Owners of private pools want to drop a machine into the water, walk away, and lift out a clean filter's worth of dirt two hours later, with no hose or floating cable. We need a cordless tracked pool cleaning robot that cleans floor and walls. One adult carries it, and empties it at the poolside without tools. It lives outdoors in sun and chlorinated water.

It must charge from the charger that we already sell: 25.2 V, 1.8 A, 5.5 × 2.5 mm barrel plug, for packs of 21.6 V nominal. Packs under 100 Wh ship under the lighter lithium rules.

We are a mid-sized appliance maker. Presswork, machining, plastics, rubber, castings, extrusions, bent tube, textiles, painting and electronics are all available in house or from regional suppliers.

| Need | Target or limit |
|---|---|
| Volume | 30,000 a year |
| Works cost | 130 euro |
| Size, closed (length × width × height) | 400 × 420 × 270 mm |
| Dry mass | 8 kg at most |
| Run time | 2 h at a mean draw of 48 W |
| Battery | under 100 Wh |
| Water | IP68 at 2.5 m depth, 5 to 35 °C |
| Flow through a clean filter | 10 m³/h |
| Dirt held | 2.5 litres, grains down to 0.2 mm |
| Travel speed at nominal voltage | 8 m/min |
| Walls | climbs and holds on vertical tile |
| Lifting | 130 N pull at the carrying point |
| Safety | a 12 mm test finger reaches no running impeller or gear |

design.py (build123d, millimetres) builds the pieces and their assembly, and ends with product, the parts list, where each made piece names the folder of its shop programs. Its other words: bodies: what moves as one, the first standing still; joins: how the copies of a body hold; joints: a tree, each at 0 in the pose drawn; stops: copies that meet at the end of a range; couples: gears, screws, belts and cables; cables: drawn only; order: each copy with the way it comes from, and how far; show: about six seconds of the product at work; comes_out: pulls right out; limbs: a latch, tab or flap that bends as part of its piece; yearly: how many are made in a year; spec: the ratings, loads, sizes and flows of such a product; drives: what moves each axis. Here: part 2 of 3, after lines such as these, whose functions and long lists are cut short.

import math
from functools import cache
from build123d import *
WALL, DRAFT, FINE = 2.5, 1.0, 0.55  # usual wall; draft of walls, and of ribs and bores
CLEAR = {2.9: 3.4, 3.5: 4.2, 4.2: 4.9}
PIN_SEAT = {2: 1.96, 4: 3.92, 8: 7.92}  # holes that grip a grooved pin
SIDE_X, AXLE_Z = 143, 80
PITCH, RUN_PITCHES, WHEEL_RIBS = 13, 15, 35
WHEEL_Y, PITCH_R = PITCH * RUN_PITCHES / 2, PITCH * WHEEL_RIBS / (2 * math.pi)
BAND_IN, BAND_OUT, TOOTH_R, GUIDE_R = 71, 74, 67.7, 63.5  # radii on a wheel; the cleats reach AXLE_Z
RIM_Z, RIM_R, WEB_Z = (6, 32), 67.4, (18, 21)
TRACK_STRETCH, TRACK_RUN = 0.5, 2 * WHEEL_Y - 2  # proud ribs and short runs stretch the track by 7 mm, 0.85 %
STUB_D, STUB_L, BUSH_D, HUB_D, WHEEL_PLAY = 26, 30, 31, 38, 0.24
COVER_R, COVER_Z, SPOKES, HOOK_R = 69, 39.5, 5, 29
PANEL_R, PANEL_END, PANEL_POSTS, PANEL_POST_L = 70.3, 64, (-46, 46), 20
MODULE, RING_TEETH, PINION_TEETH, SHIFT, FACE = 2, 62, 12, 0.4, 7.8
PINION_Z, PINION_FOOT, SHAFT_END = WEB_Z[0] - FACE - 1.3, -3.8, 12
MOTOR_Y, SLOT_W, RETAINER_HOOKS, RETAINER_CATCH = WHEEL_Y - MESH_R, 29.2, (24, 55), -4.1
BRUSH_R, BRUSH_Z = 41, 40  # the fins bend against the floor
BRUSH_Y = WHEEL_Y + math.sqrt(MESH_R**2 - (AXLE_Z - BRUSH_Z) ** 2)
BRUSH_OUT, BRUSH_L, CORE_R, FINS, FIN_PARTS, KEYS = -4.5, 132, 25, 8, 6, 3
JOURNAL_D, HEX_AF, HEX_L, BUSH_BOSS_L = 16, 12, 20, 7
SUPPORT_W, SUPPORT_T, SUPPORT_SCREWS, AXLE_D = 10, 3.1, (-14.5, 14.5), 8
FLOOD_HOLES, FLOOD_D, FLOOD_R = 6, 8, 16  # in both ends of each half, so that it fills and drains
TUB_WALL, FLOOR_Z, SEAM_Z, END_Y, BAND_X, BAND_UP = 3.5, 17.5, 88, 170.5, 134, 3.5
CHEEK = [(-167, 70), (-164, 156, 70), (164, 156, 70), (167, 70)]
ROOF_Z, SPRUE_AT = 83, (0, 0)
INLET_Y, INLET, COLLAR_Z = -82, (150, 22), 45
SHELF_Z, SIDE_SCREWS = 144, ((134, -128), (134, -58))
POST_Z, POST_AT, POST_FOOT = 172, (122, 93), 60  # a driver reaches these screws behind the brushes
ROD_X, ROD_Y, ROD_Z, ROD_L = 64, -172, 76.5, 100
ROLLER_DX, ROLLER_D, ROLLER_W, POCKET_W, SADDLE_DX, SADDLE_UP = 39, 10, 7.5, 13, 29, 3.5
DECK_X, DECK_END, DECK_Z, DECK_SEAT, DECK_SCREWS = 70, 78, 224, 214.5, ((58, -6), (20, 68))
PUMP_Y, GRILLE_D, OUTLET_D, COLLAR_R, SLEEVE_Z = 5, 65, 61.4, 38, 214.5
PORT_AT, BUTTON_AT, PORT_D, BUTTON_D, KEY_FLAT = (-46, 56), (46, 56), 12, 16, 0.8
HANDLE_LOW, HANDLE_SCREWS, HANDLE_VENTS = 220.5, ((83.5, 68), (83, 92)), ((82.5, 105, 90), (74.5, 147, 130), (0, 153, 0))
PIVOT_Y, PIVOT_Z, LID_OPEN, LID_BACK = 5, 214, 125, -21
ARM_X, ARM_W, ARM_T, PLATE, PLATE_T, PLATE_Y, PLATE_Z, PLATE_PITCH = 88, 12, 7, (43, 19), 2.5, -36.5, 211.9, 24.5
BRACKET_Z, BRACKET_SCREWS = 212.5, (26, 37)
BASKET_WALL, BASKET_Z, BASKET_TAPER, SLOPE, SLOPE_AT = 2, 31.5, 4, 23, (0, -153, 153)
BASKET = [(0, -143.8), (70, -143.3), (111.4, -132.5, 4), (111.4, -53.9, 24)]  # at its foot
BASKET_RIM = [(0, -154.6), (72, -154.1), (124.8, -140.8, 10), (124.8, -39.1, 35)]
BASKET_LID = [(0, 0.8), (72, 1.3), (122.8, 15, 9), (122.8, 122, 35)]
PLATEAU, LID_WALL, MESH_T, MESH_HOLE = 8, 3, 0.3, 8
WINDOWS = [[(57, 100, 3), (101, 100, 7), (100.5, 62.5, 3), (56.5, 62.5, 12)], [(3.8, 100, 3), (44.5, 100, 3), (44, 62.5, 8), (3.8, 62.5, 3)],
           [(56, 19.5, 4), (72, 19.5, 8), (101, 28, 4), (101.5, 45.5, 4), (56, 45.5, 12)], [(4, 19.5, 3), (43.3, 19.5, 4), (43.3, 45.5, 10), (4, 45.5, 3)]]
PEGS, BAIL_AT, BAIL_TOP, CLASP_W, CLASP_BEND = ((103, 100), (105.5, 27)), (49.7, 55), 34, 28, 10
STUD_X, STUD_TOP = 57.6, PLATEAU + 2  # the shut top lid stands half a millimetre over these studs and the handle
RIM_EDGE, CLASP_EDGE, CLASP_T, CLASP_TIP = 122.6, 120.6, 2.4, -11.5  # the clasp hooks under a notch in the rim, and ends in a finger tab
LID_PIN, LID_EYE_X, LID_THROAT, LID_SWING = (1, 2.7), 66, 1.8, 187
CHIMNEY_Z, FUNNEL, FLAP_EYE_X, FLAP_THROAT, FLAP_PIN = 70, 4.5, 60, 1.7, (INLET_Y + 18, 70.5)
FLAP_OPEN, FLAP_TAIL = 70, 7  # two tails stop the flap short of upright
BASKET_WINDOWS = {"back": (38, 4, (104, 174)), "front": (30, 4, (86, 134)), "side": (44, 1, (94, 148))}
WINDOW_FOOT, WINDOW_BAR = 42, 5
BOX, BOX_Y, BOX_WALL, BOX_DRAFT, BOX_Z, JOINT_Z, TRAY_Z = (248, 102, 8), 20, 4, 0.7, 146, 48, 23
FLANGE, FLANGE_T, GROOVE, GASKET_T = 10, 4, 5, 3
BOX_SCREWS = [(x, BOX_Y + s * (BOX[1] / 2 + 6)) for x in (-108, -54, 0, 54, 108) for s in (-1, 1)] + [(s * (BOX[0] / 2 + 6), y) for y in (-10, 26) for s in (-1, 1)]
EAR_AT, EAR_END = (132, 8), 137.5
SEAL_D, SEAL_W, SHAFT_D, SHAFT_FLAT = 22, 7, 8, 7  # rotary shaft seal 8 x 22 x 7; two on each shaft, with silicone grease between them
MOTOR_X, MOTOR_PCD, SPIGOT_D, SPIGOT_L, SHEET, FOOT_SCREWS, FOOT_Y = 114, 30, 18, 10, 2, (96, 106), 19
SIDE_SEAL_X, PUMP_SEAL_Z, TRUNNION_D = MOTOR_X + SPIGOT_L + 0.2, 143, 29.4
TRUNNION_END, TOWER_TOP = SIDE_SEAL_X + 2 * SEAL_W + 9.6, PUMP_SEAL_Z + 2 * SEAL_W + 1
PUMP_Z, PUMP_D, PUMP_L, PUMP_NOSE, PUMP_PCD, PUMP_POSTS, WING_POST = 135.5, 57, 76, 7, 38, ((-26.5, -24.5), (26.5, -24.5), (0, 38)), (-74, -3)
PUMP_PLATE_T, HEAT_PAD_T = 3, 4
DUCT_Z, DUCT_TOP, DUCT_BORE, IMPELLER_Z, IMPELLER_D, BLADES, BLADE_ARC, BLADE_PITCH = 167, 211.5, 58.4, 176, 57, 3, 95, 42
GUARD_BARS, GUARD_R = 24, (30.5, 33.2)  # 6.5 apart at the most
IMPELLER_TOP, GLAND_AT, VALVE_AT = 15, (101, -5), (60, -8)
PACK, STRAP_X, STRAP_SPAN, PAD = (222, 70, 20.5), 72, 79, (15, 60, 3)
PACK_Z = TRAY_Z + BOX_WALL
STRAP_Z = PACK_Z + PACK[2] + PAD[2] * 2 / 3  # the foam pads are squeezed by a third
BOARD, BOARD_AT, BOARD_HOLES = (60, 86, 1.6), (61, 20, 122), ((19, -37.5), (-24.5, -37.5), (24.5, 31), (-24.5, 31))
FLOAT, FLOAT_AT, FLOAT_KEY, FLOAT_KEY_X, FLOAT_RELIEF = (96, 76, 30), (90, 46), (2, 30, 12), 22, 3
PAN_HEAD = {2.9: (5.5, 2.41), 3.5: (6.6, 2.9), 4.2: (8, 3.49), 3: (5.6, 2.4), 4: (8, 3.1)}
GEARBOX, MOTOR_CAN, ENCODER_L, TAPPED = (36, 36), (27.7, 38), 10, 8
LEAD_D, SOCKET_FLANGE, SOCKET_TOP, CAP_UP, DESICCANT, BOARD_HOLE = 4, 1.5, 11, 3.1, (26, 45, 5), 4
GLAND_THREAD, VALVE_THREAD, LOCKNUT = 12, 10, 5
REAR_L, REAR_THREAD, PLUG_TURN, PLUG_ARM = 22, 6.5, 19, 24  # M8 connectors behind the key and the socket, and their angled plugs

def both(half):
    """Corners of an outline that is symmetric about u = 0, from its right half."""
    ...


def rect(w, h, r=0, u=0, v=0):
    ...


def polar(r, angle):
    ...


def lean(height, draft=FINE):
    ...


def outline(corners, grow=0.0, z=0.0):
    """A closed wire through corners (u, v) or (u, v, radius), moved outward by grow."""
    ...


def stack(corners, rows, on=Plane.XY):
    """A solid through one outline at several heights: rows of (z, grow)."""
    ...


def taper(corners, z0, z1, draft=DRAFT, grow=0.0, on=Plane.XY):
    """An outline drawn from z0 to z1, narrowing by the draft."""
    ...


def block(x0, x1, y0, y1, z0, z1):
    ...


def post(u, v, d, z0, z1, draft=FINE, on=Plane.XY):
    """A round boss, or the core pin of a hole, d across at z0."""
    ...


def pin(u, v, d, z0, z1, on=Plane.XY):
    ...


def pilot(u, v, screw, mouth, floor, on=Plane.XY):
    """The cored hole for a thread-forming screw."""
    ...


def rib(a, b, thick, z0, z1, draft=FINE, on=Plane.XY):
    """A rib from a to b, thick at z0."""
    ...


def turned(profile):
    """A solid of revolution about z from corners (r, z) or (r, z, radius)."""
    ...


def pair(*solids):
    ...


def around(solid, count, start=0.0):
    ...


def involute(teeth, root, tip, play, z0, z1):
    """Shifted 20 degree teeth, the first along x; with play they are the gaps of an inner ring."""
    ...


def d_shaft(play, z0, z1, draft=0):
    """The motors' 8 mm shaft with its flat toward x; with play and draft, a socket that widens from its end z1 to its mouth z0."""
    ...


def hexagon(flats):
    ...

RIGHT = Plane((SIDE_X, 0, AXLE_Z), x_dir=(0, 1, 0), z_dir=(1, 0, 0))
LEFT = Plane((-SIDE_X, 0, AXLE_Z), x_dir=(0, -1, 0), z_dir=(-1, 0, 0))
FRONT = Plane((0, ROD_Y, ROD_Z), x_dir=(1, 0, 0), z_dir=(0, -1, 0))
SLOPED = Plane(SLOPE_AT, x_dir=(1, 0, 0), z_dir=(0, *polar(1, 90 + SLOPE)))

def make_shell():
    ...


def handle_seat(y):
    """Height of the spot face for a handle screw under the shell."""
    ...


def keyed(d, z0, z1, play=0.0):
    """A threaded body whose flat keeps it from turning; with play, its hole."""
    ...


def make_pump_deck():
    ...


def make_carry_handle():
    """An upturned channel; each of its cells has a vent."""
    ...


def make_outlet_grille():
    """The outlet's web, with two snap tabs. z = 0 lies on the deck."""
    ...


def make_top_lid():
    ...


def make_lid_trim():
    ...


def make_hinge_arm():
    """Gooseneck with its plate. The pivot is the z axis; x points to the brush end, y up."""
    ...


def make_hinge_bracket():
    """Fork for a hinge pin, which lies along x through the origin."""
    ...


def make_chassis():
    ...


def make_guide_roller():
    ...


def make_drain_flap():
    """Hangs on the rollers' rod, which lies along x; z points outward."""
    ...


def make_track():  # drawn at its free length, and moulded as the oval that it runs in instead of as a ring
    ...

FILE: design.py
def wheel_blank():
    """Hub, a closed web that keeps fingers from the gears, and a rim whose ribs stretch the track between its teeth."""
    (z0, z1), (w0, w1), bore = RIM_Z, WEB_Z, (BUSH_D + WHEEL_PLAY) / 2  # the bore has the bush's taper
    inner = MODULE * (RING_TEETH / 2 + 1 + SHIFT) + 0.4
    with BuildPart() as wheel:
        add(turned([(bore + 0.5, 2.3), (HUB_D / 2 - 0.2, 2.3), (HUB_D / 2, w0), (inner, w0), (inner + 0.12, z0), (RIM_R - 0.15, z0), (RIM_R, w1), (RIM_R - 0.12, z1), (inner - 0.3, z1),
                    (inner - 0.45, w1), (HUB_D / 2, w1), (HUB_D / 2 - 0.1, STUB_L - 0.3), (bore - lean(STUB_L - 2.3), STUB_L - 0.3), (bore - lean(0.8), 2.8)]))
        tooth = stack([(RIM_R - 1, -1.9), (BAND_IN + TRACK_STRETCH, -1.4), (BAND_IN + TRACK_STRETCH, 1.4), (RIM_R - 1, 1.9)], [(z0, -0.15), (w1, 0), (z1, -0.11)])
        spoke = [rib((HUB_D / 2 - 1, 0), (inner + 0.5, 0), 2, w1 - 1, 27), rib((62.2, 0), (inner + 0.5, 0), 1.9, 27, 30)]
        add(around(tooth, WHEEL_RIBS, 90 + 180 / WHEEL_RIBS) + [one for part in spoke for one in around(part, SPOKES, 90 + 180 / SPOKES)])
        add(around(taper(rect(6, 12, 0, HOOK_R - 3), w0, w1, 0), SPOKES, 90), mode=Mode.SUBTRACT)
    return wheel.part


def make_idler():
    with BuildPart() as idler:
        add(wheel_blank())
    return idler.part


def make_drive_wheel():
    tip, root, z0 = MODULE * (RING_TEETH / 2 - 1 + SHIFT), MODULE * (RING_TEETH / 2 + 1 + SHIFT) + 0.4, WEB_Z[0] - FACE
    with BuildPart() as wheel:
        add(wheel_blank())
        add(pin(0, 0, 2 * root + 2, z0, WEB_Z[0]) - involute(RING_TEETH, tip, root + 0.3, 0.45, z0, WEB_Z[0]))
    return wheel.part


def make_wheel_bush():
    """Six crush ribs centre it on the stub's taper."""
    r = STUB_D / 2 + 0.12
    with BuildPart() as bush:
        add(turned([(r + 0.4, 0), (HUB_D / 2 + 1, 0), (HUB_D / 2 + 1, 2), (BUSH_D / 2, 2), (BUSH_D / 2 - 0.26, STUB_L - 0.5), (BUSH_D / 2 - 0.7, STUB_L), (r - 0.29, STUB_L), (r, 0.4)]))
        crush = taper([(r + 0.2, 1), (r - 0.16, 3), (r - 0.42, STUB_L), (r + 0.2, STUB_L)], -0.6, 0.6, 0, on=Plane.XZ)
        add(around(crush, 6, 30))
        add(pair(taper(rect(3, 3.8, 0, r - 1.2), STUB_L, STUB_L - 7.5, FINE)))  # lugs, in the stub's slots
    return bush.part


def make_wheel_disc():
    with BuildPart() as disc:
        with BuildSketch(Plane.XY.offset(STUB_L)):
            Circle(HUB_D / 2)
            Circle(CLEAR[4.2] / 2, mode=Mode.SUBTRACT)
        extrude(amount=3)
        with BuildSketch(Plane.XY.offset(STUB_L)):  # keys, inside the stub
            with GridLocations(1, 18.6, 1, 2):
                Rectangle(4, 2)
        extrude(amount=-3)
    return disc.part


def hook(x, root, catch, barb, nose):
    """An arm 10 wide that hangs from z = root, with a barb toward x under a window."""
    side = [(x - 2.6, root), (x - 0.25, root), (x, catch), (x + barb, catch), (x + barb, catch - 0.3 * nose), (x - 0.6, catch - nose), (x - 1.9, catch - nose)]
    return taper(side, -6, 6, 0, on=Plane.XZ) & taper(rect(30, 10, 0, x), root, catch - nose - 1, FINE)


def hook_window(x, root, catch, wide):
    """The room over a hook's barb."""
    return taper([(x - 0.25, root), (x + wide, root), (x + wide - 0.5, catch), (x, catch)], -7, 7, 0, on=Plane.XZ) & taper(rect(30, 12, 0, x), root, catch - 1, 2)


def make_wheel_cover():
    z, top = COVER_Z, COVER_Z + WALL
    with BuildPart() as cover:
        add(turned([(0, z + 1.5), (16, z + 1.5), (19, z), (COVER_R, z), (COVER_R - 0.05, top, 1.5), (19.6, top), (16.6, top + 1.5), (0, top + 1.5)]))
        add(turned([(60.1, 27), (61.9, 27), (62.05, z), (59.95, z)]))
        window = taper([(HOOK_R - 0.35, -6.5), (54, -20, 4), (58, 0, 50), (54, 20, 4), (HOOK_R - 0.35, 6.5)], z, top + 1, 0)
        add(around(window, SPOKES, 90), mode=Mode.SUBTRACT)
        add(around(hook(HOOK_R - 0.1, z, WEB_Z[0] - 0.1, 0.7, 3.5), SPOKES, 90))
    return cover.part


def make_side_panel():
    z, top = COVER_Z, COVER_Z + WALL
    with BuildPart() as panel:
        with BuildSketch(Plane.XY.offset(z)):
            RectangleRounded(2 * PANEL_END, 2 * PANEL_R, 2)
            with GridLocations(2 * WHEEL_Y, 1, 2, 1):
                Circle(PANEL_R, mode=Mode.SUBTRACT)
        extrude(amount=WALL)
        brow = [(20, top - 1), (PANEL_END - 1, top - 1), (PANEL_END - 1.5, top + 5.5, 1.5), (36, top + 5, 20), (20, top + 0.3)]
        add(pair(taper(brow, -PANEL_R, 5 - PANEL_R, 0, on=Plane.XZ) & rib((0, PANEL_R - 2.2), (70, PANEL_R - 2.2), 3.6, top - 1, top + 6)))
        add([post(0, v, 13.6, z, PANEL_POST_L - 2) for v in PANEL_POSTS] + [rib((0, PANEL_POSTS[0] + 6), (0, PANEL_POSTS[1] - 6), 1.5, z, z - 7)])
        for v in PANEL_POSTS:
            add([post(0, v, 9, top, PANEL_POST_L + 3), pin(0, v, CLEAR[4.2], 0, top), pin(0, v, 8.8, 0, PANEL_POST_L)], mode=Mode.SUBTRACT)
    return panel.part


def make_panel_cap():
    """A soft plug over a screw of the side panel, drawn free; z = 0 lies on the panel."""
    with BuildPart() as cap:
        add(turned([(0, 1.4), (6, 1.4, 0.8), (6, 0), (4.75, 0), (4.7, -4), (4.1, -5), (3.2, -5), (3.1, 0), (0, 0)]))
    return cap.part


def make_gear_retainer():
    """Slides down the chassis' slot and shuts it over a trunnion. The shaft lies on z."""
    top, half = CHEEK[1][1] - 4.3 - AXLE_Z, SLOT_W / 2 - 0.25
    with BuildPart() as retainer:
        with BuildSketch(Plane.XY.offset(0.1)):
            with Locations((0, top / 2 + 1)):
                RectangleRounded(SLOT_W + 12, top - 2, 2)
            Circle(SLOT_W / 2, mode=Mode.SUBTRACT)
            with Locations(*[(0, v) for v in RETAINER_HOOKS]), GridLocations(2 * half + 3.5, 1, 2, 1):
                Rectangle(4, 12, mode=Mode.SUBTRACT)
        extrude(amount=2)
        add(pair(*[Pos(0, v) * hook(half, 0.1, RETAINER_CATCH, 3, 3) for v in RETAINER_HOOKS]))
    return retainer.part


def pinion_teeth():
    pitch, z0, z1 = MODULE * PINION_TEETH / 2, PINION_Z, PINION_Z + FACE
    with BuildPart() as gear:
        add(involute(PINION_TEETH, pitch - MODULE * (1.25 - SHIFT), pitch + MODULE * (1 + SHIFT), -0.15, z0, z1))
    return gear.part


def make_pinion():
    """Its hub runs in a bush in the box's trunnion, which keeps the tooth load off the gearbox and the seals."""
    with BuildPart() as pinion:
        add(pinion_teeth())
        add(post(0, 0, JOURNAL_D - 0.1, PINION_Z, PINION_FOOT))
        recess = turned([(0, SHAFT_END + 2.2), (5.6, SHAFT_END + 2.2), (5.7, PINION_Z + 2.2), (7.4, PINION_Z + 2.2), (7.5, 20), (0, 20)])
        add([d_shaft(0.02, PINION_FOOT, SHAFT_END, FINE), pin(0, 0, 3.4, 0, 20), recess], mode=Mode.SUBTRACT)
    return pinion.part


def make_brush_gear():
    foot = BRUSH_OUT - HEX_L
    with BuildPart() as gear:
        add(pinion_teeth())
        add([post(0, 0, JOURNAL_D - 0.1, PINION_Z, BRUSH_OUT), taper(hexagon(HEX_AF), BRUSH_OUT, foot, FINE)])
        bore = turned([(0, foot + 2.5), (3.7, foot + 2.5), (3.95, BRUSH_OUT + 2), (5.3, BRUSH_OUT + 3.5), (5.5, PINION_Z + 2.5), (7.5, PINION_Z + 4.5), (7.6, 20), (0, 20)])
        add([bore, pin(0, 0, CLEAR[3.5], foot, 0)], mode=Mode.SUBTRACT)
    return gear.part


def core_radius(z):
    return CORE_R - lean(z - BRUSH_OUT)


def core_slots():
    """They take the hub's lugs."""
    return around(rib((CORE_R - 4, 0), (CORE_R + 1, 0), 4.2, BRUSH_OUT - 2, BRUSH_OUT - 14), KEYS, 60)


def flood_holes(z0, z1):
    return around(pin(FLOOD_R, 0, FLOOD_D, z0, z1), FLOOD_HOLES, 180 / FLOOD_HOLES)


def make_brush_core():
    z0, z1 = BRUSH_OUT - BRUSH_L, BRUSH_OUT - 2
    with BuildPart() as core:
        add(turned([(core_radius(z0), z0), (core_radius(z1), z1), (core_radius(z1) - WALL, z1), (core_radius(z0) - WALL, z0 + WALL), (7.6, z0 + WALL), (7.4, z0 + 20),
                    (0, z0 + 20), (0, z0 + 18), (4.3, z0 + 18), (4.4, z0 + 10), (5, z0 + 10), (5, z0)]))
        add([*core_slots(), *flood_holes(z0, z0 + WALL)], mode=Mode.SUBTRACT)
    return core.part


def make_brush_hub():
    z, floor = BRUSH_OUT, BRUSH_OUT - HEX_L
    with BuildPart() as hub:
        add([pin(0, 0, 2 * CORE_R + 6, z, z - 2), post(0, 0, HEX_AF + 6, z - 2, floor - 2), post(0, 0, 7.2, floor - 2, floor - 12)])
        add(post(0, 0, 2 * (CORE_R - WALL) - 0.7, z - 2, z - 14) - post(0, 0, 2 * (CORE_R - WALL) - 4.7, z - 14, z - 2))
        add(around(rib((CORE_R - WALL - 1, 0), (CORE_R - 0.3, 0), 4, z - 2, z - 13.5), KEYS, 60))
        add([taper(hexagon(HEX_AF + 0.15), z, floor, FINE), pilot(0, 0, 3.5, floor, floor - 12), *flood_holes(z, z - 2)], mode=Mode.SUBTRACT)
    return hub.part


def make_brush_skin():
    """Drawn free: the core stretches it by 2 %."""
    z0, z1 = BRUSH_OUT - BRUSH_L, BRUSH_OUT - 2
    part = (z1 - z0) / FIN_PARTS
    with BuildPart() as skin:
        add(turned([(core_radius(z0) - 0.5, z0), (core_radius(z0) + WALL, z0), (core_radius(z1) + WALL, z1), (core_radius(z1) - 0.5, z1)]))
        fins = []
        for k in range(FINS):
            slits = [z0 - 0.6, *[z0 + part * (n + 0.5 * (k % 2)) for n in range(1 - k % 2, FIN_PARTS)], z1 + 0.6]
            fin = Plane.YZ.rotated((0, 0, 360 * k / FINS))
            fins += [taper(rect(2.2, b - a - 1.2, 0, 0, (a + b) / 2), CORE_R + 0.6, BRUSH_R, 1.5, on=fin) for a, b in zip(slits, slits[1:])]
        add(fins)
    return skin.part


def make_brush_support():
    """Hangs from the roof of the brush bay; the axle lies on z, y points up."""
    top, half, reach = ROOF_Z - BRUSH_Z, SUPPORT_W / 2, SUPPORT_SCREWS[1] + 5
    with BuildPart() as support:
        add(stack([(-7, -7, 6.5), (7, -7, 6.5), (7, top - 1), (-7, top - 1)], [(-half, -0.05), (0, 0), (half, -0.05)]))
        add(Solid.make_loft([outline([(d - reach, top), (reach - d, top), (reach - d, top - SUPPORT_T + d), (d - reach, top - SUPPORT_T + d)], z=z) for z, d in ((-half, 0.05), (0, 0), (half, 0.05))], ruled=True))
        add([taper(rect(9, top - 10, 1.5, 0, top / 2 + 2), s * half, s * 1.2) for s in (-1, 1)], mode=Mode.SUBTRACT)
        add([pin(0, 0, PIN_SEAT[AXLE_D], -half, half), *[pin(u, 0, CLEAR[3.5], -top, 4 - top, Plane.XZ) for u in SUPPORT_SCREWS]], mode=Mode.SUBTRACT)
    return support.part


# Filter basket

def basket_wall(name, s=1):
    """A plane on the inside of one of the basket's walls: y runs up it from the foot, z points outward."""
    (_, front), _, (side, corner, _), (_, back, _) = BASKET
    at, (a, b) = {"back": ((0, back), (0, 1)), "front": ((0, front), (0, -1)), "side": ((s * side, (corner + back - 20) / 2), (s, 0))}[name]
    out, down = polar(1, BASKET_TAPER)
    return Plane((at[0] - a * BASKET_WALL, at[1] - b * BASKET_WALL, BASKET_Z), x_dir=(-b, a, 0), z_dir=(a * out, b * out, -down))


def basket_windows(name):
    (wide, columns, tops), wall = BASKET_WINDOWS[name], basket_wall(name)
    upright = Plane(wall.origin, x_dir=wall.x_dir, z_dir=(wall.z_dir.X, wall.z_dir.Y, 0))
    rows = [(a - BASKET_Z, b - BASKET_Z) for a, b in ((WINDOW_FOOT, tops[0]), (tops[0] + WINDOW_BAR, tops[1]))]
    return [taper(rect(wide, b - a, 2, (k - (columns - 1) / 2) * (wide + WINDOW_BAR), (a + b) / 2), lean(b, BASKET_TAPER) + 3, lean(a, BASKET_TAPER) - 0.5, on=upright)
            for k in range(columns) for a, b in rows]


@cache
def basket_room(wall):
    return taper(both(BASKET)[1:], BASKET_Z + wall, 230, -BASKET_TAPER, lean(wall, BASKET_TAPER) - wall)


def lid_hinge():
    return SLOPED.from_local_coords((0, *LID_PIN))


def lid_pin_seat():
    hinge = lid_hinge()
    return pin(hinge.Y, hinge.Z, PIN_SEAT[2], LID_EYE_X, LID_EYE_X + 3, Plane.YZ)


def snap_bore(at, wide, x0, x1):
    """The running bore for a 2 mm pin, with a throat above it through which the pin snaps."""
    throat = [(at[0] + u, at[1] + v) for u, v in both([(wide / 2, 0), (wide / 2, 1), (wide / 2 + 0.6, 3)])]
    return [pin(*at, 2.2, x0, x1, Plane.YZ), taper(throat, x0, x1, 0, on=Plane.YZ)]


def chimney(wall):
    """The inlet's bore, whose funnel finds the chassis' collar; with a wall, its outside."""
    return stack(rect(*INLET, 5, 0, INLET_Y), [(BASKET_Z, 2.5 + FUNNEL + 1.25 * wall), (BASKET_Z + 6 + wall / 3, 2.5 + wall), (CHIMNEY_Z, 1.9 + wall)])


def make_filter_basket():
    with BuildPart() as basket:
        add(basket_room(0))
        rim = taper(both([(200, -20), (200, RIM_EDGE), (CLASP_W / 2 + 1, RIM_EDGE), (CLASP_W / 2 + 1, CLASP_EDGE)]), -WALL, 0, 0, on=SLOPED)
        add(taper(both(BASKET_RIM), 140, 210, 0) & rim)
        add([basket_room(BASKET_WALL), taper(rect(400, 400), 0, 150, 0, on=SLOPED)], mode=Mode.SUBTRACT)
        # the inlet's chimney, the eyes of both hinges and the flap's stops
        add(chimney(BASKET_WALL))
        (y, z), (_, hinge_y, hinge_z) = FLAP_PIN, lid_hinge()
        eye = [(y - 4, BASKET_Z + 1), (y + 3.2, BASKET_Z + 1), (y + 2.6, z + 2.6, 2.4), (y - 2.6, z + 2.6, 2.3), (y - 2.7, CHIMNEY_Z - 1), (y - 4, CHIMNEY_Z - 1)]
        knuckle = [(hinge_y - 1.4, hinge_z - 4.4), (hinge_y + 2.6, hinge_z - 3), (hinge_y + 2.4, hinge_z + 2.4, 2.3), (hinge_y - 2.4, hinge_z + 2.4, 2.3), (hinge_y - 2.4, hinge_z - 2.5)]
        eyes = [taper(eye, 50, 80, 0, on=Plane.YZ) & rib((FLAP_EYE_X + 1.5, y - 9), (FLAP_EYE_X + 1.5, y + 9), 3, z + 3, BASKET_Z, -FINE), taper(knuckle, LID_EYE_X, LID_EYE_X + 3, 0, on=Plane.YZ)]
        tail = (Pos(0, y, z) * Rot(-FLAP_OPEN, 0, 0) * Pos(0, FLAP_TAIL - 1, CHIMNEY_Z - z)).position
        add(pair(*eyes, rib((FLAP_EYE_X - 5, y - 4), (FLAP_EYE_X - 5, tail.Y), 1.8, tail.Z, BASKET_Z + 1, -FINE)))
        holes = pair(lid_pin_seat(), *snap_bore(FLAP_PIN, FLAP_THROAT, FLAP_EYE_X - 0.2, FLAP_EYE_X + 3.2), *basket_windows("side"))
        add([chimney(0), *holes, *basket_windows("back"), *basket_windows("front")], mode=Mode.SUBTRACT)
    return basket.part


def mesh_outline(name):
    """The 180 micron mesh of a wall laps its windows by 3 all round."""
    wide, columns, tops = BASKET_WINDOWS[name]
    return rect(columns * (wide + WINDOW_BAR) - WINDOW_BAR + 6, tops[1] - WINDOW_FOOT + 6, 2, 0, (tops[1] + WINDOW_FOOT) / 2 - BASKET_Z)


LID_MESH = both([(73, 17, 4), (104, 25.6, 4), (104, 103, 8)])


def mesh(corners, holes=()):
    with BuildPart() as cloth:
        with BuildSketch():
            add(Face(outline(corners)))
            for hole in holes:
                with Locations(hole):
                    Circle(MESH_HOLE / 2, mode=Mode.SUBTRACT)
        extrude(amount=MESH_T)
    return cloth.part


def make_back_mesh():
    return mesh(mesh_outline("back"))


def make_front_mesh():
    return mesh(mesh_outline("front"))


def make_side_mesh():
    return mesh(mesh_outline("side"))


def make_lid_mesh():
    return mesh(LID_MESH, both([BAIL_AT]))


def basket_lid_body(inset):
    rows = [(-inset, 0), (2.5 - inset / 2, -0.3), (6 - 0.95 * inset, -4.5), (PLATEAU - inset, -13)]
    return stack(both(BASKET_LID), [(z, grow - inset * share) for (z, grow), share in zip(rows, (1, 1, 0.35, 0.15))])


def make_basket_lid():
    """Lies on the basket's sloping rim, z = 0; y runs from its hinge to its clasp. Forced past open, its slit knuckles let go of their pins."""
    back, half = BASKET_LID[-1][1], CLASP_W / 2
    with BuildPart() as lid:
        add(basket_lid_body(0))
        add(basket_lid_body(LID_WALL), mode=Mode.SUBTRACT)
        studs = [post(u, v, 6.4, PLATEAU - 1, PLATEAU + 3, DRAFT) for u, v in PEGS] + [post(*BAIL_AT, 18.5, PLATEAU - 1, PLATEAU + 4.5, DRAFT)]
        studs += [rib((STUD_X, back - 10), (STUD_X, back - 5), 2, 6, STUD_TOP)]
        studs += [rib((-1, back - 17.7), (100, back - 17.7), 1.2, 2.5, PLATEAU - 1, -FINE)]
        studs += [block(LID_EYE_X - 1, LID_EYE_X + 4, LID_PIN[0] + 3.4, LID_PIN[0] + 5, 0, 3.5)]  # closes the wall behind a knuckle's slit
        slits = [block(half, half + 1.5, back - 15, back + 1, -1, 12), pin(half + 1.8, back - 15, 3.6, -1, 12), block(LID_EYE_X - 0.3, LID_EYE_X + 3.3, -2, LID_PIN[0] + 3.4, -1, 12), block(LID_EYE_X, 90, -2, LID_PIN[0] + 1.4, -1, 12)]
        add([*pair(*slits), block(-half, half, back - 13, back + 1, -1, 12)], mode=Mode.SUBTRACT)
        edge, catch, under = CLASP_EDGE, -WALL - 0.3, PLATEAU - CLASP_T
        clasp = [(back - 15, PLATEAU), (edge - 1.4, PLATEAU), (edge - 1.35, PLATEAU + 1.6), (edge - 0.1, PLATEAU + 1.6), (edge, 1.9), (edge + 1.35, 0.9), (edge + 1.5, CLASP_TIP), (edge + 0.35, CLASP_TIP),
                 (edge + 0.25, -6), (edge - 1.1, catch - 0.4), (edge - 1.1, catch), (edge + 0.3, catch), (edge + 0.3, 0), (edge - 1.1, 0), (edge - 1.2, under, 0.8), (back - 15, under)]
        border = pair(taper([(back - 13, PLATEAU - 0.5), (edge - 1, PLATEAU - 0.5), (edge - 1, PLATEAU + 1.6), (back - 13, PLATEAU)], half - 1.4, half, 0, on=Plane.YZ))
        tongue = taper(clasp, -half, half, 0, on=Plane.YZ).fuse(*border) & taper(rect(CLASP_W, 300), CLASP_TIP, PLATEAU + 2, FINE)
        add([*pair(*studs, pin(*LID_PIN, 5, LID_EYE_X - 7.3, LID_EYE_X - 0.3, Plane.YZ)), tongue])
        holes = [taper(window, PLATEAU - LID_WALL - 1, PLATEAU + 1, 0) - pin(*BAIL_AT, 20, 0, 12) - pin(*PEGS[0], 7.4, 0, 12) for window in WINDOWS]
        holes += [pin(*BAIL_AT, CLEAR[3.5], 0, 15), pin(*BAIL_AT, 11.3, PLATEAU + 1.5, 15), *snap_bore(LID_PIN, LID_THROAT, LID_EYE_X - 7.3, LID_EYE_X)]
        holes += [post(u, v, 3, PLATEAU - LID_WALL, PLATEAU + 1) for u, v in PEGS]
        add(pair(*holes), mode=Mode.SUBTRACT)
    return lid.part


def make_clasp_screen():
    """Welded under the slits beside the basket lid's clasp; its foot lies on the basket's rim."""
    back, half = BASKET_LID[-1][1], CLASP_W / 2
    with BuildPart() as screen:
        add((basket_lid_body(LID_WALL) & block(-half - 7, half + 7, back - 17, back, 0, PLATEAU)) - basket_lid_body(LID_WALL + 1.6))
        add(block(-half - 1.2, half + 1.2, back - 4.5, back - 2.8, 0, 1.5))
    return screen.part


def make_basket_handle():
    """A flat bar on two posts, in the basket lid's frame."""
    (u, v), foot = BAIL_AT, PLATEAU + 1.5
    with BuildPart() as handle:
        with BuildSketch(Plane.XY.offset(BAIL_TOP - 3)):
            with Locations((0, v)):
                SlotCenterToCenter(2 * u, 14)
        extrude(amount=3)
        fillet(handle.faces().sort_by(Axis.Z)[-1].edges(), 1)
        add([*pair(post(u, v, 10.8, foot, BAIL_TOP - 2, -DRAFT)), rib((5 - u, v), (u - 5, v), 2, BAIL_TOP - 3, BAIL_TOP - 9)])
        add(pair(pilot(u, v, 3.5, foot, BAIL_TOP - 3)), mode=Mode.SUBTRACT)
    return handle.part


def make_inlet_flap():
    """Hinged toward the brush end, it falls shut on the floor, on the way up a wall and hanging from the handle. Its pins lie on the x axis."""
    low, front = CHIMNEY_Z - FLAP_PIN[1], INLET_Y - INLET[1] / 2 - 5 - FLAP_PIN[0]
    x0, x1 = FLAP_EYE_X - 7.3, FLAP_EYE_X - 0.3
    with BuildPart() as flap:
        with BuildSketch(Plane.XY.offset(low)):
            with Locations((0, (front - 3.2) / 2)):
                RectangleRounded(INLET[0] + 9, -front - 3.2, 3)
        extrude(amount=2)
        add(pair(pin(0, 0, 5, x0, x1, Plane.YZ), block(x0, x1, -6, FLAP_TAIL, low, low + 2)))
        add([rib((x, front + 2), (x, -7), 1.2, low + 2, low + 3.5, 0) for x in range(-60, 61, 30)])
        add(pair(pin(0, 0, PIN_SEAT[2], x0, x1, Plane.YZ)), mode=Mode.SUBTRACT)
    return flap.part


# Sealed motor box and pump

BOX_PLAN = rect(*BOX, 0, BOX_Y)
PLATE_SCREWS = [(x, PUMP_Y + y) for x, y in (*PUMP_POSTS, WING_POST)]
PUMP_SCREWS = PLATE_SCREWS[:-1]
BOARD_SCREWS = [(BOARD_AT[0] + x, BOARD_AT[1] + y) for x, y in BOARD_HOLES]
CEILING = BOX_Z - BOX_WALL


def box_room(wall):
    return taper(BOX_PLAN, JOINT_Z - 5, BOX_Z - wall, BOX_DRAFT, lean(5, BOX_DRAFT) - wall)


def flange(z0, z1):
    ears = pair(taper(rect(16, 13, 4, EAR_END - 8, EAR_AT[1]), z0, z1))
    return taper(BOX_PLAN, z0, z1, grow=FLANGE).fuse(*ears).cut(*pair(pin(*EAR_AT, CLEAR[4.2], z0, z1)))


def shaft_bore(start, seat, mouth):
    """The pilot for a motor's nose, and the seat of the seals with its lead-in, along z."""
    nose, seal = SPIGOT_D / 2 + 0.07, SEAL_D / 2
    return turned([(0, start), (nose, start), (nose, seat), (seal, seat), (seal, mouth - 1), (seal + 0.5, mouth), (0, mouth)])


def make_motor_box():
    """An upturned cup whose rim presses on the tray's gasket. Its two trunnions lie in the chassis' slots."""
    tongue, top, plate = JOINT_Z - GROOVE + 0.8 * GASKET_T, JOINT_Z + 11, PUMP_Z + PUMP_PLATE_T
    with BuildPart() as box:
        add([box_room(0) & block(-200, 200, -100, 100, JOINT_Z, 200), taper(BOX_PLAN, JOINT_Z, tongue, 0), flange(JOINT_Z, JOINT_Z + FLANGE_T)])
        towards = lambda x, y: (x, BOX_Y + math.copysign(BOX[1] / 2 - 2.5, y - BOX_Y)) if abs(x) < BOX[0] / 2 else (math.copysign(BOX[0] / 2 - 2.5, x), y)
        outside = [post(x, y, 7.4, JOINT_Z, top) for x, y in BOX_SCREWS] + [rib((x, y), towards(x, y), 2.2, JOINT_Z, top) for x, y in BOX_SCREWS]
        outside += [post(x, y, 7.4, CEILING, DUCT_Z) for x, y in PUMP_SCREWS] + [post(0, PUMP_Y, SEAL_D + 7, CEILING, TOWER_TOP), post(*PLATE_SCREWS[-1], 7.4, CEILING, BOX_Z + 6)]
        key = taper(rect(*FLOAT_KEY[:2], 0, FLOAT_AT[0] + FLOAT_KEY_X, FLOAT_AT[1]), BOX_Z, BOX_Z + FLOAT_KEY[2] - 1)
        outside += pair(post(MOTOR_Y, AXLE_Z, TRUNNION_D, BOX[0] / 2 - 3, TRUNNION_END, on=Plane.YZ), key)
        stiffeners = [rib((x, BOX_Y - 60), (x, BOX_Y + 60), 2.6, JOINT_Z, CEILING - 6) for x in sorted({x for x, _ in BOX_SCREWS})[1:-1]]
        add(outside + [one & taper(BOX_PLAN, JOINT_Z, BOX_Z, 2.5, 3) for one in stiffeners])
        add(box_room(BOX_WALL), mode=Mode.SUBTRACT)
        inside = [post(x, y, 7, plate, CEILING + 1, -FINE) for x, y in PLATE_SCREWS] + [post(x, y, 6.8, BOARD_AT[2], CEILING + 1, -FINE) for x, y in BOARD_SCREWS]
        inside += pair(*[post(x, FOOT_Y, 6.6, AXLE_Z + SHEET / 2, CEILING + 1, -FINE) for x in FOOT_SCREWS]) + [post(0, PUMP_Y, SPIGOT_D + 6, plate + 0.5, CEILING + 1, -FINE)]
        add(inside + pair(rib((FOOT_SCREWS[0], FOOT_Y), (FOOT_SCREWS[1], FOOT_Y), 2.4, AXLE_Z + SHEET / 2, CEILING + 1, -FINE)))
        holes = [pilot(x, y, 3.5, JOINT_Z, top) for x, y in BOX_SCREWS] + [pilot(x, y, 3.5, BOARD_AT[2], CEILING) for x, y in BOARD_SCREWS]
        holes += [pilot(x, y, 3.5, plate, PUMP_Z + 14) for x, y in PLATE_SCREWS] + [pilot(x, y, 3.5, DUCT_Z, DUCT_Z - 12) for x, y in PUMP_SCREWS]
        holes += [Pos(0, PUMP_Y) * shaft_bore(PUMP_Z, PUMP_SEAL_Z, TOWER_TOP), pin(*VALVE_AT, 12.2, CEILING, BOX_Z)]
        holes += pair(Plane.YZ * Pos(MOTOR_Y, AXLE_Z) * shaft_bore(MOTOR_X, SIDE_SEAL_X, TRUNNION_END), pin(*GLAND_AT, 16.2, CEILING, BOX_Z))
        holes += pair(*[hole for x in FOOT_SCREWS for hole in (pilot(x, FOOT_Y, 3.5, AXLE_Z + SHEET / 2, AXLE_Z + 24), post(x, FOOT_Y, 4.4, BOX_Z, AXLE_Z + 27))])
        add(holes, mode=Mode.SUBTRACT)
    return box.part


def tray_room(wall):
    return taper(BOX_PLAN, JOINT_Z, TRAY_Z + wall, grow=-WALL - wall)


def make_box_tray():
    """Closes the box from below and carries the battery."""
    floor, top = PACK_Z, STRAP_Z
    with BuildPart() as tray:
        add([tray_room(0), flange(JOINT_Z, JOINT_Z - FLANGE_T), taper(BOX_PLAN, JOINT_Z, JOINT_Z - GROOVE - WALL, grow=WALL)])
        groove = taper(BOX_PLAN, JOINT_Z - GROOVE, JOINT_Z, -DRAFT, 0.3) - taper(BOX_PLAN, JOINT_Z - GROOVE, JOINT_Z, DRAFT, -BOX_WALL - 0.3)
        add([tray_room(BOX_WALL), groove], mode=Mode.SUBTRACT)
        straps = [(x, BOX_Y + s * STRAP_SPAN / 2) for x in (-STRAP_X, STRAP_X) for s in (-1, 1)]
        add([post(x, y, 6.8, top, floor - 1, -FINE) for x, y in straps] + [rib((x, y), (x, y + math.copysign(6, y - BOX_Y)), 2, floor - 1, top) for x, y in straps])
        stops = [rib((PACK[0] / 2 + 0.2, BOX_Y + v), (BOX[0] / 2 - 5, BOX_Y + v), 2.2, floor - 1, top - 7) for v in (-22, 22)]
        stops += [rib((x, BOX_Y + s * (PACK[1] / 2 + 0.2)), (x, BOX_Y + s * (BOX[1] / 2 - 5)), 2.2, floor - 1, top - 7) for x in (30, 100) for s in (-1, 1)]
        add(pair(*stops))
        add([pilot(x, y, 3.5, top, floor) for x, y in straps] + [pin(x, y, CLEAR[3.5], JOINT_Z - FLANGE_T, JOINT_Z) for x, y in BOX_SCREWS], mode=Mode.SUBTRACT)
    return tray.part


def make_box_gasket():
    """Drawn free; the box's rim squeezes it by a fifth, and it then fills four fifths of its groove."""
    with BuildPart() as gasket:
        extrude(Face(outline(BOX_PLAN, -0.5), [outline(BOX_PLAN, 0.5 - BOX_WALL)]), amount=GASKET_T, dir=(0, 0, 1))
    return gasket.part


def make_battery_strap():
    with BuildPart() as strap:
        with BuildSketch():
            RectangleRounded(16, STRAP_SPAN + 7, 3)
            with GridLocations(1, STRAP_SPAN, 1, 2):
                Circle(CLEAR[3.5] / 2, mode=Mode.SUBTRACT)
        extrude(amount=WALL)
        add(pair(rib((6, -STRAP_SPAN / 2), (6, STRAP_SPAN / 2), 1.6, WALL, 6.5)))
    return strap.part


BEND_R, ARM_LOW = 2, -17

BRACKET_PLATE = [(17, ARM_LOW, 4), (17, 17, 4), (-20, 17, 4), (-20, -6), (-22, -6)]
FOOT = (FOOT_Y - MOTOR_Y - 6.5, -22, MOTOR_X - FOOT_SCREWS[0] + 5)  # from, to along the plate; reach behind it


def make_right_motor_bracket():
    """The gear motor's face lies on z = 0; the foot is screwed to two posts of the box."""
    (u0, u1, reach), root = FOOT, -SHEET / 2 - BEND_R
    with BuildPart() as bracket:
        with BuildSketch():
            add(Face(outline([*BRACKET_PLATE, (u1, root), (u0, root), (u0, ARM_LOW, 4)])))
            Circle(SPIGOT_D / 2 + 0.1, mode=Mode.SUBTRACT)
            with PolarLocations(MOTOR_PCD / 2, 4, 45):
                Circle(1.7, mode=Mode.SUBTRACT)
        extrude(amount=SHEET)
        with BuildSketch(Plane.YZ.offset(u0)):
            with Locations((root, -BEND_R)):
                Circle(BEND_R + SHEET)
                Circle(BEND_R, mode=Mode.SUBTRACT)
                Rectangle(10, 10, align=Align.MIN, mode=Mode.INTERSECT)
            with Locations((0, -BEND_R)):
                Rectangle(SHEET, reach - BEND_R, align=(Align.CENTER, Align.MAX))
        extrude(amount=u1 - u0)
        add([pin(FOOT_Y - MOTOR_Y, x - MOTOR_X, CLEAR[3.5], -2, 2, Plane.XZ) for x in FOOT_SCREWS], mode=Mode.SUBTRACT)
    return bracket.part


def make_left_motor_bracket():
    with BuildPart() as bracket:
        add(make_right_motor_bracket().mirror(Plane.XZ))
    return bracket.part


PUMP_PLATE = [(32.5, -30.5, 4), (32.5, 59.5, 4), (-85, 59.5, 4), (-85, -30.5, 4)]
HEAT_PAD, HEAT_PAD_HOLE = [(-31.5, -29, 3), (-25, 24.5, 3), (31, 24.5, 3), (31, 58, 3), (-84, 58, 3), (-84, -29, 3)], 8


def make_pump_plate():
    """Carries the pump motor and spreads its 11 W under the box's top; its can then stays near 65 C in a pool of 35 C."""
    with BuildPart() as plate:
        with BuildSketch():
            add(Face(outline(PUMP_PLATE)))
            Circle(SPIGOT_D / 2 + 0.1, mode=Mode.SUBTRACT)
            with PolarLocations(PUMP_PCD / 2, 4):
                Circle(2.25, mode=Mode.SUBTRACT)
            with Locations(*PUMP_POSTS, WING_POST):
                Circle(CLEAR[3.5] / 2, mode=Mode.SUBTRACT)
        extrude(amount=PUMP_PLATE_T)
    return plate.part


def make_heat_pad():
    """Soft filled silicone, 1.5 W/m K, between the pump plate and the box's wetted top. Drawn free; it is squeezed by an eighth."""
    with BuildPart() as pad:
        with BuildSketch():
            add(Face(outline(HEAT_PAD)))
            with Locations(PUMP_POSTS[-1], WING_POST):
                Circle(HEAT_PAD_HOLE / 2, mode=Mode.SUBTRACT)
        extrude(amount=HEAT_PAD_T)
    return pad.part


def make_pump_duct():
    """Stands on three posts of the box; the water enters under its bell mouth, through a ring of bars that keeps fingers out."""
    r, high = DUCT_BORE / 2, DUCT_TOP - DUCT_Z
    with BuildPart() as duct:
        add(turned([(r + 0.5, 0, 3), (r + 4.6, 0), (r + 4.6, 3), (r + 2.9, 3), (r + 2.3, high), (r - 0.1, high)]))
        ears = [(post(x, y, 10, 0, 3, 0), rib((x, y), (0.86 * x, 0.86 * y), 10, 0, 3, 0)) for x, y in PUMP_POSTS]
        bars = around(rib((GUARD_R[0], 0), (GUARD_R[1], 0), 2.4, 2, BOX_Z + 0.5 - DUCT_Z), GUARD_BARS)
        add([part for ear in ears for part in ear] + [bar for bar in bars if all(math.dist(tuple(bar.center())[:2], at) > 5.5 for at in PUMP_POSTS)])
        add([pin(x, y, CLEAR[3.5], 0, 3) for x, y in PUMP_POSTS], mode=Mode.SUBTRACT)
    return duct.part


def blade_rise(angle):
    return 3 + BLADE_PITCH * angle / 360


def make_impeller():
    """Three blades of constant pitch, which lift when it turns clockwise from above."""
    top = IMPELLER_TOP
    with BuildPart() as impeller:
        add(turned([(0, 0), (7.4, 0), (7.22, top + 3, 2.5), (0, top + 3)]))
        steps = [(BLADE_ARC * k / 6, cut) for k, cut in enumerate((3.5, 0.6, 0, 0, 0, 0.6, 3.5))]
        sections = [Plane.XZ.rotated((0, 0, angle)) * outline([(6, blade_rise(angle) - 1.3), (IMPELLER_D / 2 - cut, blade_rise(angle) - 0.8), (IMPELLER_D / 2 - cut, blade_rise(angle) + 0.8),
                                                              (6, blade_rise(angle) + 1.3)]) for angle, cut in steps]
        add(around(Solid.make_loft(sections), BLADES))
        add([d_shaft(0.02, 0, top, FINE), pin(0, 0, 3.4, 0, top + 3)], mode=Mode.SUBTRACT)
    return impeller.part


def make_control_board():
    """The bare control board; its parts hang down into the box."""
    with BuildPart() as board:
        with BuildSketch():
            RectangleRounded(*BOARD[:2], 3)
            with Locations(*[(x, -y) for x, y in BOARD_HOLES]):
                Circle(BOARD_HOLE / 2, mode=Mode.SUBTRACT)
        extrude(amount=BOARD[2])
    return board.part


# Bought parts

def make_screw(d, length, head, high, tip):
    """A cross-recessed pan head, pointed if it forms its own thread."""
    shank = [(0, -length), (0.1 * d, -length), (d / 2, 0.8 * d - length)] if tip else [(0, -length), (d / 2, -length)]
    with BuildPart() as screw:
        add(turned([*shank, (d / 2, 0), (head / 2, 0), (head / 2, high, 0.5 * high), (0, high)]))
        add(around(rib((-0.27 * head, 0), (0.27 * head, 0), 0.22 * d, high, 0.4 * high, 0), 4)[:2], mode=Mode.SUBTRACT)
    return screw.part


@cache
def tapping_screw(d, length):
    return make_screw(d, length, *PAN_HEAD[d], True)


@cache
def machine_screw(d, length):
    return make_screw(d, length, *PAN_HEAD[d], False)


def make_dowel(d, length):
    with BuildPart() as dowel:
        add(pin(0, 0, d, 0, length))
        chamfer(dowel.edges().filter_by(GeomType.CIRCLE), 0.1 * d)
    return dowel.part


def make_grooved_pin(d, length, over, crest, reach):
    """Three rolled ridges, widest at z = crest, run out within their reach."""
    swell = turned([(0, crest - reach), (d / 2 - 0.01, crest - reach), (over / 2, crest), (d / 2 - 0.01, crest + reach), (0, crest + reach)])
    with BuildPart() as dowel:
        add(make_dowel(d, length))
        add(around(swell & block(0.3 * d, d, -0.1 * d, 0.1 * d, 0.1 * d, length), 3))
    return dowel.part


def make_flanged_bush(bore, length, flange, wall=1):
    r, foot = bore / 2, wall - length
    with BuildPart() as bush:
        add(turned([(r, foot), (r + wall - 0.46, foot), (r + wall, foot + 0.8), (r + wall, 0), (flange / 2, 0), (flange / 2, wall), (r + 0.3, wall), (r, wall - 0.3)]))
    return bush.part


def make_shaft_seal():
    """The sprung lip opens toward the water, +z; a second lip behind it keeps the grease."""
    r, h, w = SHAFT_D / 2, (SEAL_D - SHAFT_D) / 2, SEAL_W
    ring = [(0.93, 0), (1, 0.1), (1, 0.9), (0.93, 1), (0.76, 1), (0.72, 0.95), (0.72, 0.28)]
    lips = [(0.3, 0.28), (0.25, 0.42), (0.3, 0.56), (0.41, 0.66), (0.3, 0.76), (0.36, 0.88), (0.3, 0.95), (0.23, 0.95), (0, 0.72), (0.18, 0.24), (0, 0.08), (0.05, 0)]
    with BuildPart() as seal:
        add(turned([(r + a * h, b * w) for a, b in ring + lips]))
    return seal.part


def make_gear_motor():
    """Planetary gearbox, motor and encoder behind the face, z = 0."""
    (gear_d, gear_l), (can_d, can_l) = GEARBOX, MOTOR_CAN
    back = -gear_l - can_l
    with BuildPart() as motor:
        add(turned([(0, back - ENCODER_L), (can_d / 2 - 1, back - ENCODER_L, 1), (can_d / 2 - 1, back), (can_d / 2, back), (can_d / 2, -gear_l), (gear_d / 2, -gear_l, 1), (gear_d / 2, 0),
                    (SPIGOT_D / 2 - 0.02, 0), (SPIGOT_D / 2 - 0.02, SPIGOT_L - 0.6), (SPIGOT_D / 2 - 0.6, SPIGOT_L), (SHAFT_D / 2 + 0.02, SPIGOT_L), (SHAFT_D / 2 + 0.02, -8), (0, -8)]))
        add(around(pin(MOTOR_PCD / 2, 0, 3, 0, -TAPPED), 4, 45), mode=Mode.SUBTRACT)
    return motor.part


def make_motor_shaft(root, shoulder, end):
    """Stainless, hard-chromed and ground where the seals run. A ramp leads their lips up from its flat; its end has an M3 hole."""
    r, flat = SHAFT_D / 2, SHAFT_FLAT - SHAFT_D / 2
    with BuildPart() as shaft:
        add(turned([(0, root), (r, root), (r, end - 1), (r - 0.6, end), (0, end)]))
        add([taper([(r + 0.5, shoulder - 3), (r + 0.5, end), (flat, end), (flat, shoulder)], -r, r, 0, on=Plane.XZ), pin(0, 0, 3, end, end - TAPPED)], mode=Mode.SUBTRACT)
    return shaft.part


def make_pump_motor():
    with BuildPart() as motor:
        add(turned([(0, -PUMP_L), (PUMP_D / 2, -PUMP_L, 3), (PUMP_D / 2, 0, 2), (SPIGOT_D / 2 - 0.02, 0), (SPIGOT_D / 2 - 0.02, PUMP_NOSE - 0.6), (SPIGOT_D / 2 - 0.6, PUMP_NOSE),
                    (SHAFT_D / 2 + 0.02, PUMP_NOSE), (SHAFT_D / 2 + 0.02, -20), (0, -20)]))
        add(around(pin(PUMP_PCD / 2, 0, 4, 0, -TAPPED), 4), mode=Mode.SUBTRACT)
    return motor.part


def make_slab(size, radius):
    with BuildPart() as slab:
        Box(*size, align=(Align.CENTER, Align.CENTER, Align.MIN))
        fillet(slab.edges(), radius)
    return slab.part


def make_nut(d, flats, high):
    with BuildPart() as nut:
        with BuildSketch():
            RegularPolygon(flats / 2, 6, major_radius=False)
            Circle(d / 2, mode=Mode.SUBTRACT)
        extrude(amount=-high)
    return nut.part


def make_cable_gland():
    """M16 x 1.5, with its sealing ring on z = 0 and its dome nut drawn tight."""
    with BuildPart() as gland:
        add(turned([(0, -GLAND_THREAD), (7.3, -GLAND_THREAD), (8, 0.7 - GLAND_THREAD), (8, 0), (9.5, 0), (9.5, 1), (9, 1), (9, 23, 4), (0, 23)]))
        add([taper(hexagon(19), 1, 5.5, 0), taper(hexagon(19), 6.5, 14.5, 0)])
        add(pin(0, 0, LEAD_D, -GLAND_THREAD, 23), mode=Mode.SUBTRACT)
    return gland.part


def make_relief_valve():
    """M12 x 1.5, with its sealing ring on z = 0. It lets out what a failing cell gives off; the box is leak-tested through its hole."""
    with BuildPart() as valve:
        add(turned([(3, 4), (3, -VALVE_THREAD), (5.3, -VALVE_THREAD), (6, 0.7 - VALVE_THREAD), (6, 0), (8, 0), (8, 8, 1.5), (0, 8), (0, 4)]))
        add(taper(hexagon(17), 1, 5, 0) - pin(0, 0, 6, 1, 4))
    return valve.part


def rear_connector():
    return [(0, REAR_THREAD + 0.5 - REAR_L), (4, REAR_THREAD + 0.5 - REAR_L), (4, -REAR_L), (5.5, -REAR_L)]


def make_lead_plug():
    """M8 x 1, angled: its captive ring screws in toward -z, and the lead leaves along x."""
    elbow = Plane((0, 0, PLUG_TURN), z_dir=(1, 0, 0))
    with BuildPart() as body:
        add(turned([(0, 0), (3.6, 0), (4, 0.4), (4, REAR_THREAD), (5, REAR_THREAD), (5, 11), (6.25, 11), (6.25, PLUG_TURN + 6.25, 3), (0, PLUG_TURN + 6.25)]))
        add(post(0, 0, 11, 0, PLUG_ARM, 4, elbow))
    return body.part


def make_charging_socket():
    """Potted barrel socket 5.5 x 2.5: M16 in front of its sealing flange, M12 with a flat behind it, an M8 connector in its end."""
    with BuildPart() as socket:
        add(turned([*rear_connector(), (5.5, -12), (6, -12), (6, 0), (11, 0), (11, SOCKET_FLANGE), (8, SOCKET_FLANGE), (8, SOCKET_TOP - 0.7), (7.3, SOCKET_TOP), (3.15, SOCKET_TOP), (3.15, 1), (1.25, 1), (1.25, 9), (0, 9)]))
        add(pin(0, 0, PORT_D + 1, -REAR_L, 0) - keyed(PORT_D, -REAR_L, 0), mode=Mode.SUBTRACT)
    return socket.part


def make_port_cap():
    """Screws over the charging socket, M16 x 1.5, and seats on its end with the O-ring squeezed by a fifth."""
    with BuildPart() as cap:
        add(turned([(8, 0), (11, 0), (10.85, 11.5, 1.5), (0, 11.5), (0, SOCKET_TOP - CAP_UP), (8, SOCKET_TOP - CAP_UP)]))
        add(around(rib((10, 0), (12.2, 0), 2, 0, 9.5), 12))
    return cap.part


def make_power_button():
    """Piezo key with a light ring and an M8 connector in its end; nothing in it moves."""
    with BuildPart() as button:
        add(turned([*rear_connector(), (6, -14), (8, -14), (8, 0), (10, 0), (10, 1.2), (9.2, 2), (7.2, 2), (7.2, 1.6), (6, 1.6), (6, 2), (0, 1.7)]))
        add(pin(0, 0, BUTTON_D + 1, -14, 0) - keyed(BUTTON_D, -14, 0), mode=Mode.SUBTRACT)
    return button.part


def make_o_ring(bore, cord):
    with BuildPart() as ring:
        Torus((bore + cord) / 2, cord / 2)
    return ring.part


# Places. Of a pair, the right one comes first.

SIDES = (1, -1)
UP, DOWN = Rot(180, 0, 0), Rot(0, 0, 0)  # the way that a screw is driven
LID_POSE = Pos(0, PIVOT_Y, PIVOT_Z) * Rot(-LID_OPEN, 0, 0) * Pos(0, -PIVOT_Y, -PIVOT_Z)
ARM_PLACES = [LID_POSE * Plane.YZ.location * Pos(PIVOT_Y, PIVOT_Z, s * ARM_X) for s in SIDES]
MOTOR_PLACES = [Plane((s * MOTOR_X, MOTOR_Y, AXLE_Z), x_dir=(0, 1, 0), z_dir=(s, 0, 0)).location for s in SIDES]
PUMP_PLACE = Pos(0, PUMP_Y, PUMP_Z)
SEAL_SEATS = [*[place * Pos(0, 0, SIDE_SEAL_X - MOTOR_X) for place in MOTOR_PLACES], Pos(0, PUMP_Y, PUMP_SEAL_Z)]


def beside(s, y, z=AXLE_Z):
    """A place on the chassis' right (1) or left (-1) side."""
    return (RIGHT if s > 0 else LEFT).location * Pos(s * y, z - AXLE_Z)


def meshing(s, y, z):
    """The same for a 12-tooth gear, turned into the drive wheel's ring."""
    angle = math.degrees(math.atan2(z - AXLE_Z, s * (y - WHEEL_Y)))
    return beside(s, y, z) * Rot(0, 0, angle * (1 - RING_TEETH / PINION_TEETH))


def along_x(x, y, z):
    return Plane.YZ.location * Pos(y, z, x)


def driven_in(s, x, y, z):
    """The grooved end of a pin that is driven in from the right (1) or left (-1)."""
    return Plane((s * x, y, z), x_dir=(0, 0, -1), z_dir=(-s, 0, 0)).location


WHEELS = [beside(s, y) for y in (WHEEL_Y, -WHEEL_Y) for s in SIDES]
PINIONS, BRUSHES = [meshing(s, MOTOR_Y, AXLE_Z) for s in SIDES], [meshing(s, BRUSH_Y, BRUSH_Z) for s in SIDES]
PANEL_SCREWS = [beside(s, 0, AXLE_Z + v) for s in SIDES for v in PANEL_POSTS]

if __name__ == "__main__":
    short, middle, long, m3 = tapping_screw(3.5, 9.5), tapping_screw(3.5, 13), tapping_screw(4.2, 16), machine_screw(3, 8)
    once, small_pin = cache(lambda make, *sizes: make(*sizes)), make_grooved_pin(2, 10, 2.15, 0.2, 4.8)
    assembly = Compound(children=[
        Location() * make_chassis(),  # Chassis-1
        Location() * make_shell(),  # Shell-1
        Location() * make_pump_deck(),  # Pump deck-1
        Location() * make_carry_handle(),  # Carry handle-1
        Pos(0, PUMP_Y, DECK_Z) * make_outlet_grille(),  # Outlet grille-1
        *[Pos(x, y, z - TUB_WALL) * UP * long for x, y, z in both([*[(*at, SHELF_Z) for at in SIDE_SCREWS], (*POST_AT, POST_Z)])],  # Shell screw
        *[Pos(x, y, DECK_SEAT - WALL) * UP * short for x, y in both(DECK_SCREWS)],  # Deck screw
        *[Pos(x, y, handle_seat(y)) * UP * long for x, y in both(HANDLE_SCREWS)],  # Handle screw
        Pos(*PORT_AT, DECK_Z) * make_charging_socket(),  # Charging socket-1
        Pos(*PORT_AT, DECK_Z - WALL) * make_nut(PORT_D, 17, 4),  # Socket nut-1
        Pos(*PORT_AT, DECK_Z + (SOCKET_FLANGE + CAP_UP) / 2) * make_o_ring(16, 2),  # Cap O-ring-1
        Pos(*PORT_AT, DECK_Z + CAP_UP) * make_port_cap(),  # Port cap-1
        Pos(*BUTTON_AT, DECK_Z) * make_power_button(),  # Power button-1
        Pos(*BUTTON_AT, DECK_Z - WALL) * make_nut(BUTTON_D, 18, 3),  # Button nut-1
        *[Pos(*at, DECK_Z - REAR_L + REAR_THREAD) * Rot(0, 0, 90) * UP * once(make_lead_plug) for at in (BUTTON_AT, PORT_AT)],  # Lead plug
        LID_POSE * make_top_lid(),  # Top lid-1
        LID_POSE * make_lid_trim(),  # Lid trim-1
        *[place * once(make_hinge_arm) for place in ARM_PLACES],  # Hinge arm
        *[LID_POSE * Pos(s * ARM_X + k * PLATE_PITCH / 2, PLATE_Y, PLATE_Z - PLATE_T) * UP * short for s in SIDES for k in SIDES],  # Arm screw
        *[Pos(s * ARM_X, PIVOT_Y, PIVOT_Z) * once(make_hinge_bracket) for s in SIDES],  # Hinge bracket
        *[driven_in(s, ARM_X + 10, PIVOT_Y, PIVOT_Z) * once(make_grooved_pin, 4, 20, 4.25, 0.4, 9.6) for s in SIDES],  # Hinge pin
        *[Pos(s * ARM_X, PIVOT_Y + dy, BRACKET_Z - PLATE_T) * UP * short for s in SIDES for dy in BRACKET_SCREWS],  # Bracket screw
        Location() * make_filter_basket(),  # Filter basket-1
        basket_wall("back").location * Pos(0, 0, -MESH_T) * make_back_mesh(),  # Back mesh-1
        basket_wall("front").location * Pos(0, 0, -MESH_T) * make_front_mesh(),  # Front mesh-1
        *[basket_wall("side", s).location * Pos(0, 0, -MESH_T) * once(make_side_mesh) for s in SIDES],  # Side mesh
        Pos(0, *FLAP_PIN) * make_inlet_flap(),  # Inlet flap-1
        *[driven_in(-s, 7 - FLAP_EYE_X, *FLAP_PIN) * small_pin for s in SIDES],  # Flap pin
        SLOPED.location * make_basket_lid(),  # Basket lid-1
        SLOPED.location * Pos(0, 0, PLATEAU - LID_WALL - MESH_T) * make_lid_mesh(),  # Lid mesh-1
        SLOPED.location * make_clasp_screen(),  # Clasp screen-1
        SLOPED.location * make_basket_handle(),  # Basket handle-1
        *[SLOPED.location * Pos(u, v, PLATEAU - LID_WALL) * UP * middle for u, v in both([BAIL_AT])],  # Basket handle screw
        *[driven_in(s, LID_EYE_X + 3, lid_hinge().Y, lid_hinge().Z) * small_pin for s in SIDES],  # Basket lid pin
        *[beside(s, 0) * once(make_track) for s in SIDES],  # Track
        *[place * once(make_drive_wheel) for place in WHEELS[:2]],  # Drive wheel
        *[place * once(make_idler) for place in WHEELS[2:]],  # Idler
        *[place * once(make_wheel_bush) for place in WHEELS],  # Wheel bush
        *[place * once(make_wheel_disc) for place in WHEELS],  # Wheel disc
        *[place * Pos(0, 0, STUB_L + 3) * long for place in WHEELS],  # Wheel screw
        *[place * once(make_wheel_cover) for place in WHEELS],  # Wheel cover
        *[beside(s, 0) * once(make_side_panel) for s in SIDES],  # Side panel
        *[place * Pos(0, 0, PANEL_POST_L + 3) * long for place in PANEL_SCREWS],  # Panel screw
        *[place * Pos(0, 0, COVER_Z + WALL) * once(make_panel_cap) for place in PANEL_SCREWS],  # Panel cap
        *[beside(s, MOTOR_Y) * once(make_gear_retainer) for s in SIDES],  # Gear retainer
        *[place * once(make_pinion) for place in PINIONS],  # Pinion
        *[place * Pos(0, 0, SHAFT_END + 2.2) * m3 for place in PINIONS],  # Pinion screw
        *[place * once(make_brush_gear) for place in BRUSHES],  # Brush gear
        *[place * Pos(0, 0, BRUSH_OUT - HEX_L + 2.5) * middle for place in BRUSHES],  # Brush screw
        *[place * once(make_brush_hub) for place in BRUSHES],  # Brush hub
        *[place * once(make_brush_core) for place in BRUSHES],  # Brush core
        *[beside(s, BRUSH_Y, BRUSH_Z) * Rot(0, 0, 180 / FINS) * once(make_brush_skin) for s in SIDES],  # Brush skin
        *[place * Pos(0, 0, BRUSH_OUT - BRUSH_L) * UP * once(make_flanged_bush, AXLE_D, 10, 15) for place in BRUSHES],  # Inner brush bush
        *[beside(s, BRUSH_Y, BRUSH_Z) * Pos(0, 0, BUSH_BOSS_L) * once(make_flanged_bush, JOURNAL_D, 12, 24) for s in SIDES],  # Outer brush bush
        along_x(0, BRUSH_Y, BRUSH_Z) * make_brush_support(),  # Brush support-1
        along_x(-20, BRUSH_Y, BRUSH_Z) * make_grooved_pin(AXLE_D, 40, 8.3, 20, 6.5),  # Brush axle-1
        *[Pos(0, BRUSH_Y + dy, ROOF_Z - SUPPORT_T) * UP * middle for dy in SUPPORT_SCREWS],  # Support screw
        *[along_x(s * ROD_X - ROD_L / 2, ROD_Y, ROD_Z) * once(make_dowel, 3, ROD_L) for s in SIDES],  # Roller rod
        *[along_x(s * ROD_X + k * ROLLER_DX, ROD_Y, ROD_Z) * once(make_guide_roller) for s in SIDES for k in SIDES],  # Guide roller
        *[FRONT.location * Pos(s * ROD_X, 0) * once(make_drain_flap) for s in SIDES],  # Drain flap
        *[FRONT.location * Pos(s * ROD_X + k * SADDLE_DX, SADDLE_UP, 1.5) * tapping_screw(2.9, 6.5) for s in SIDES for k in SIDES],  # Rod screw
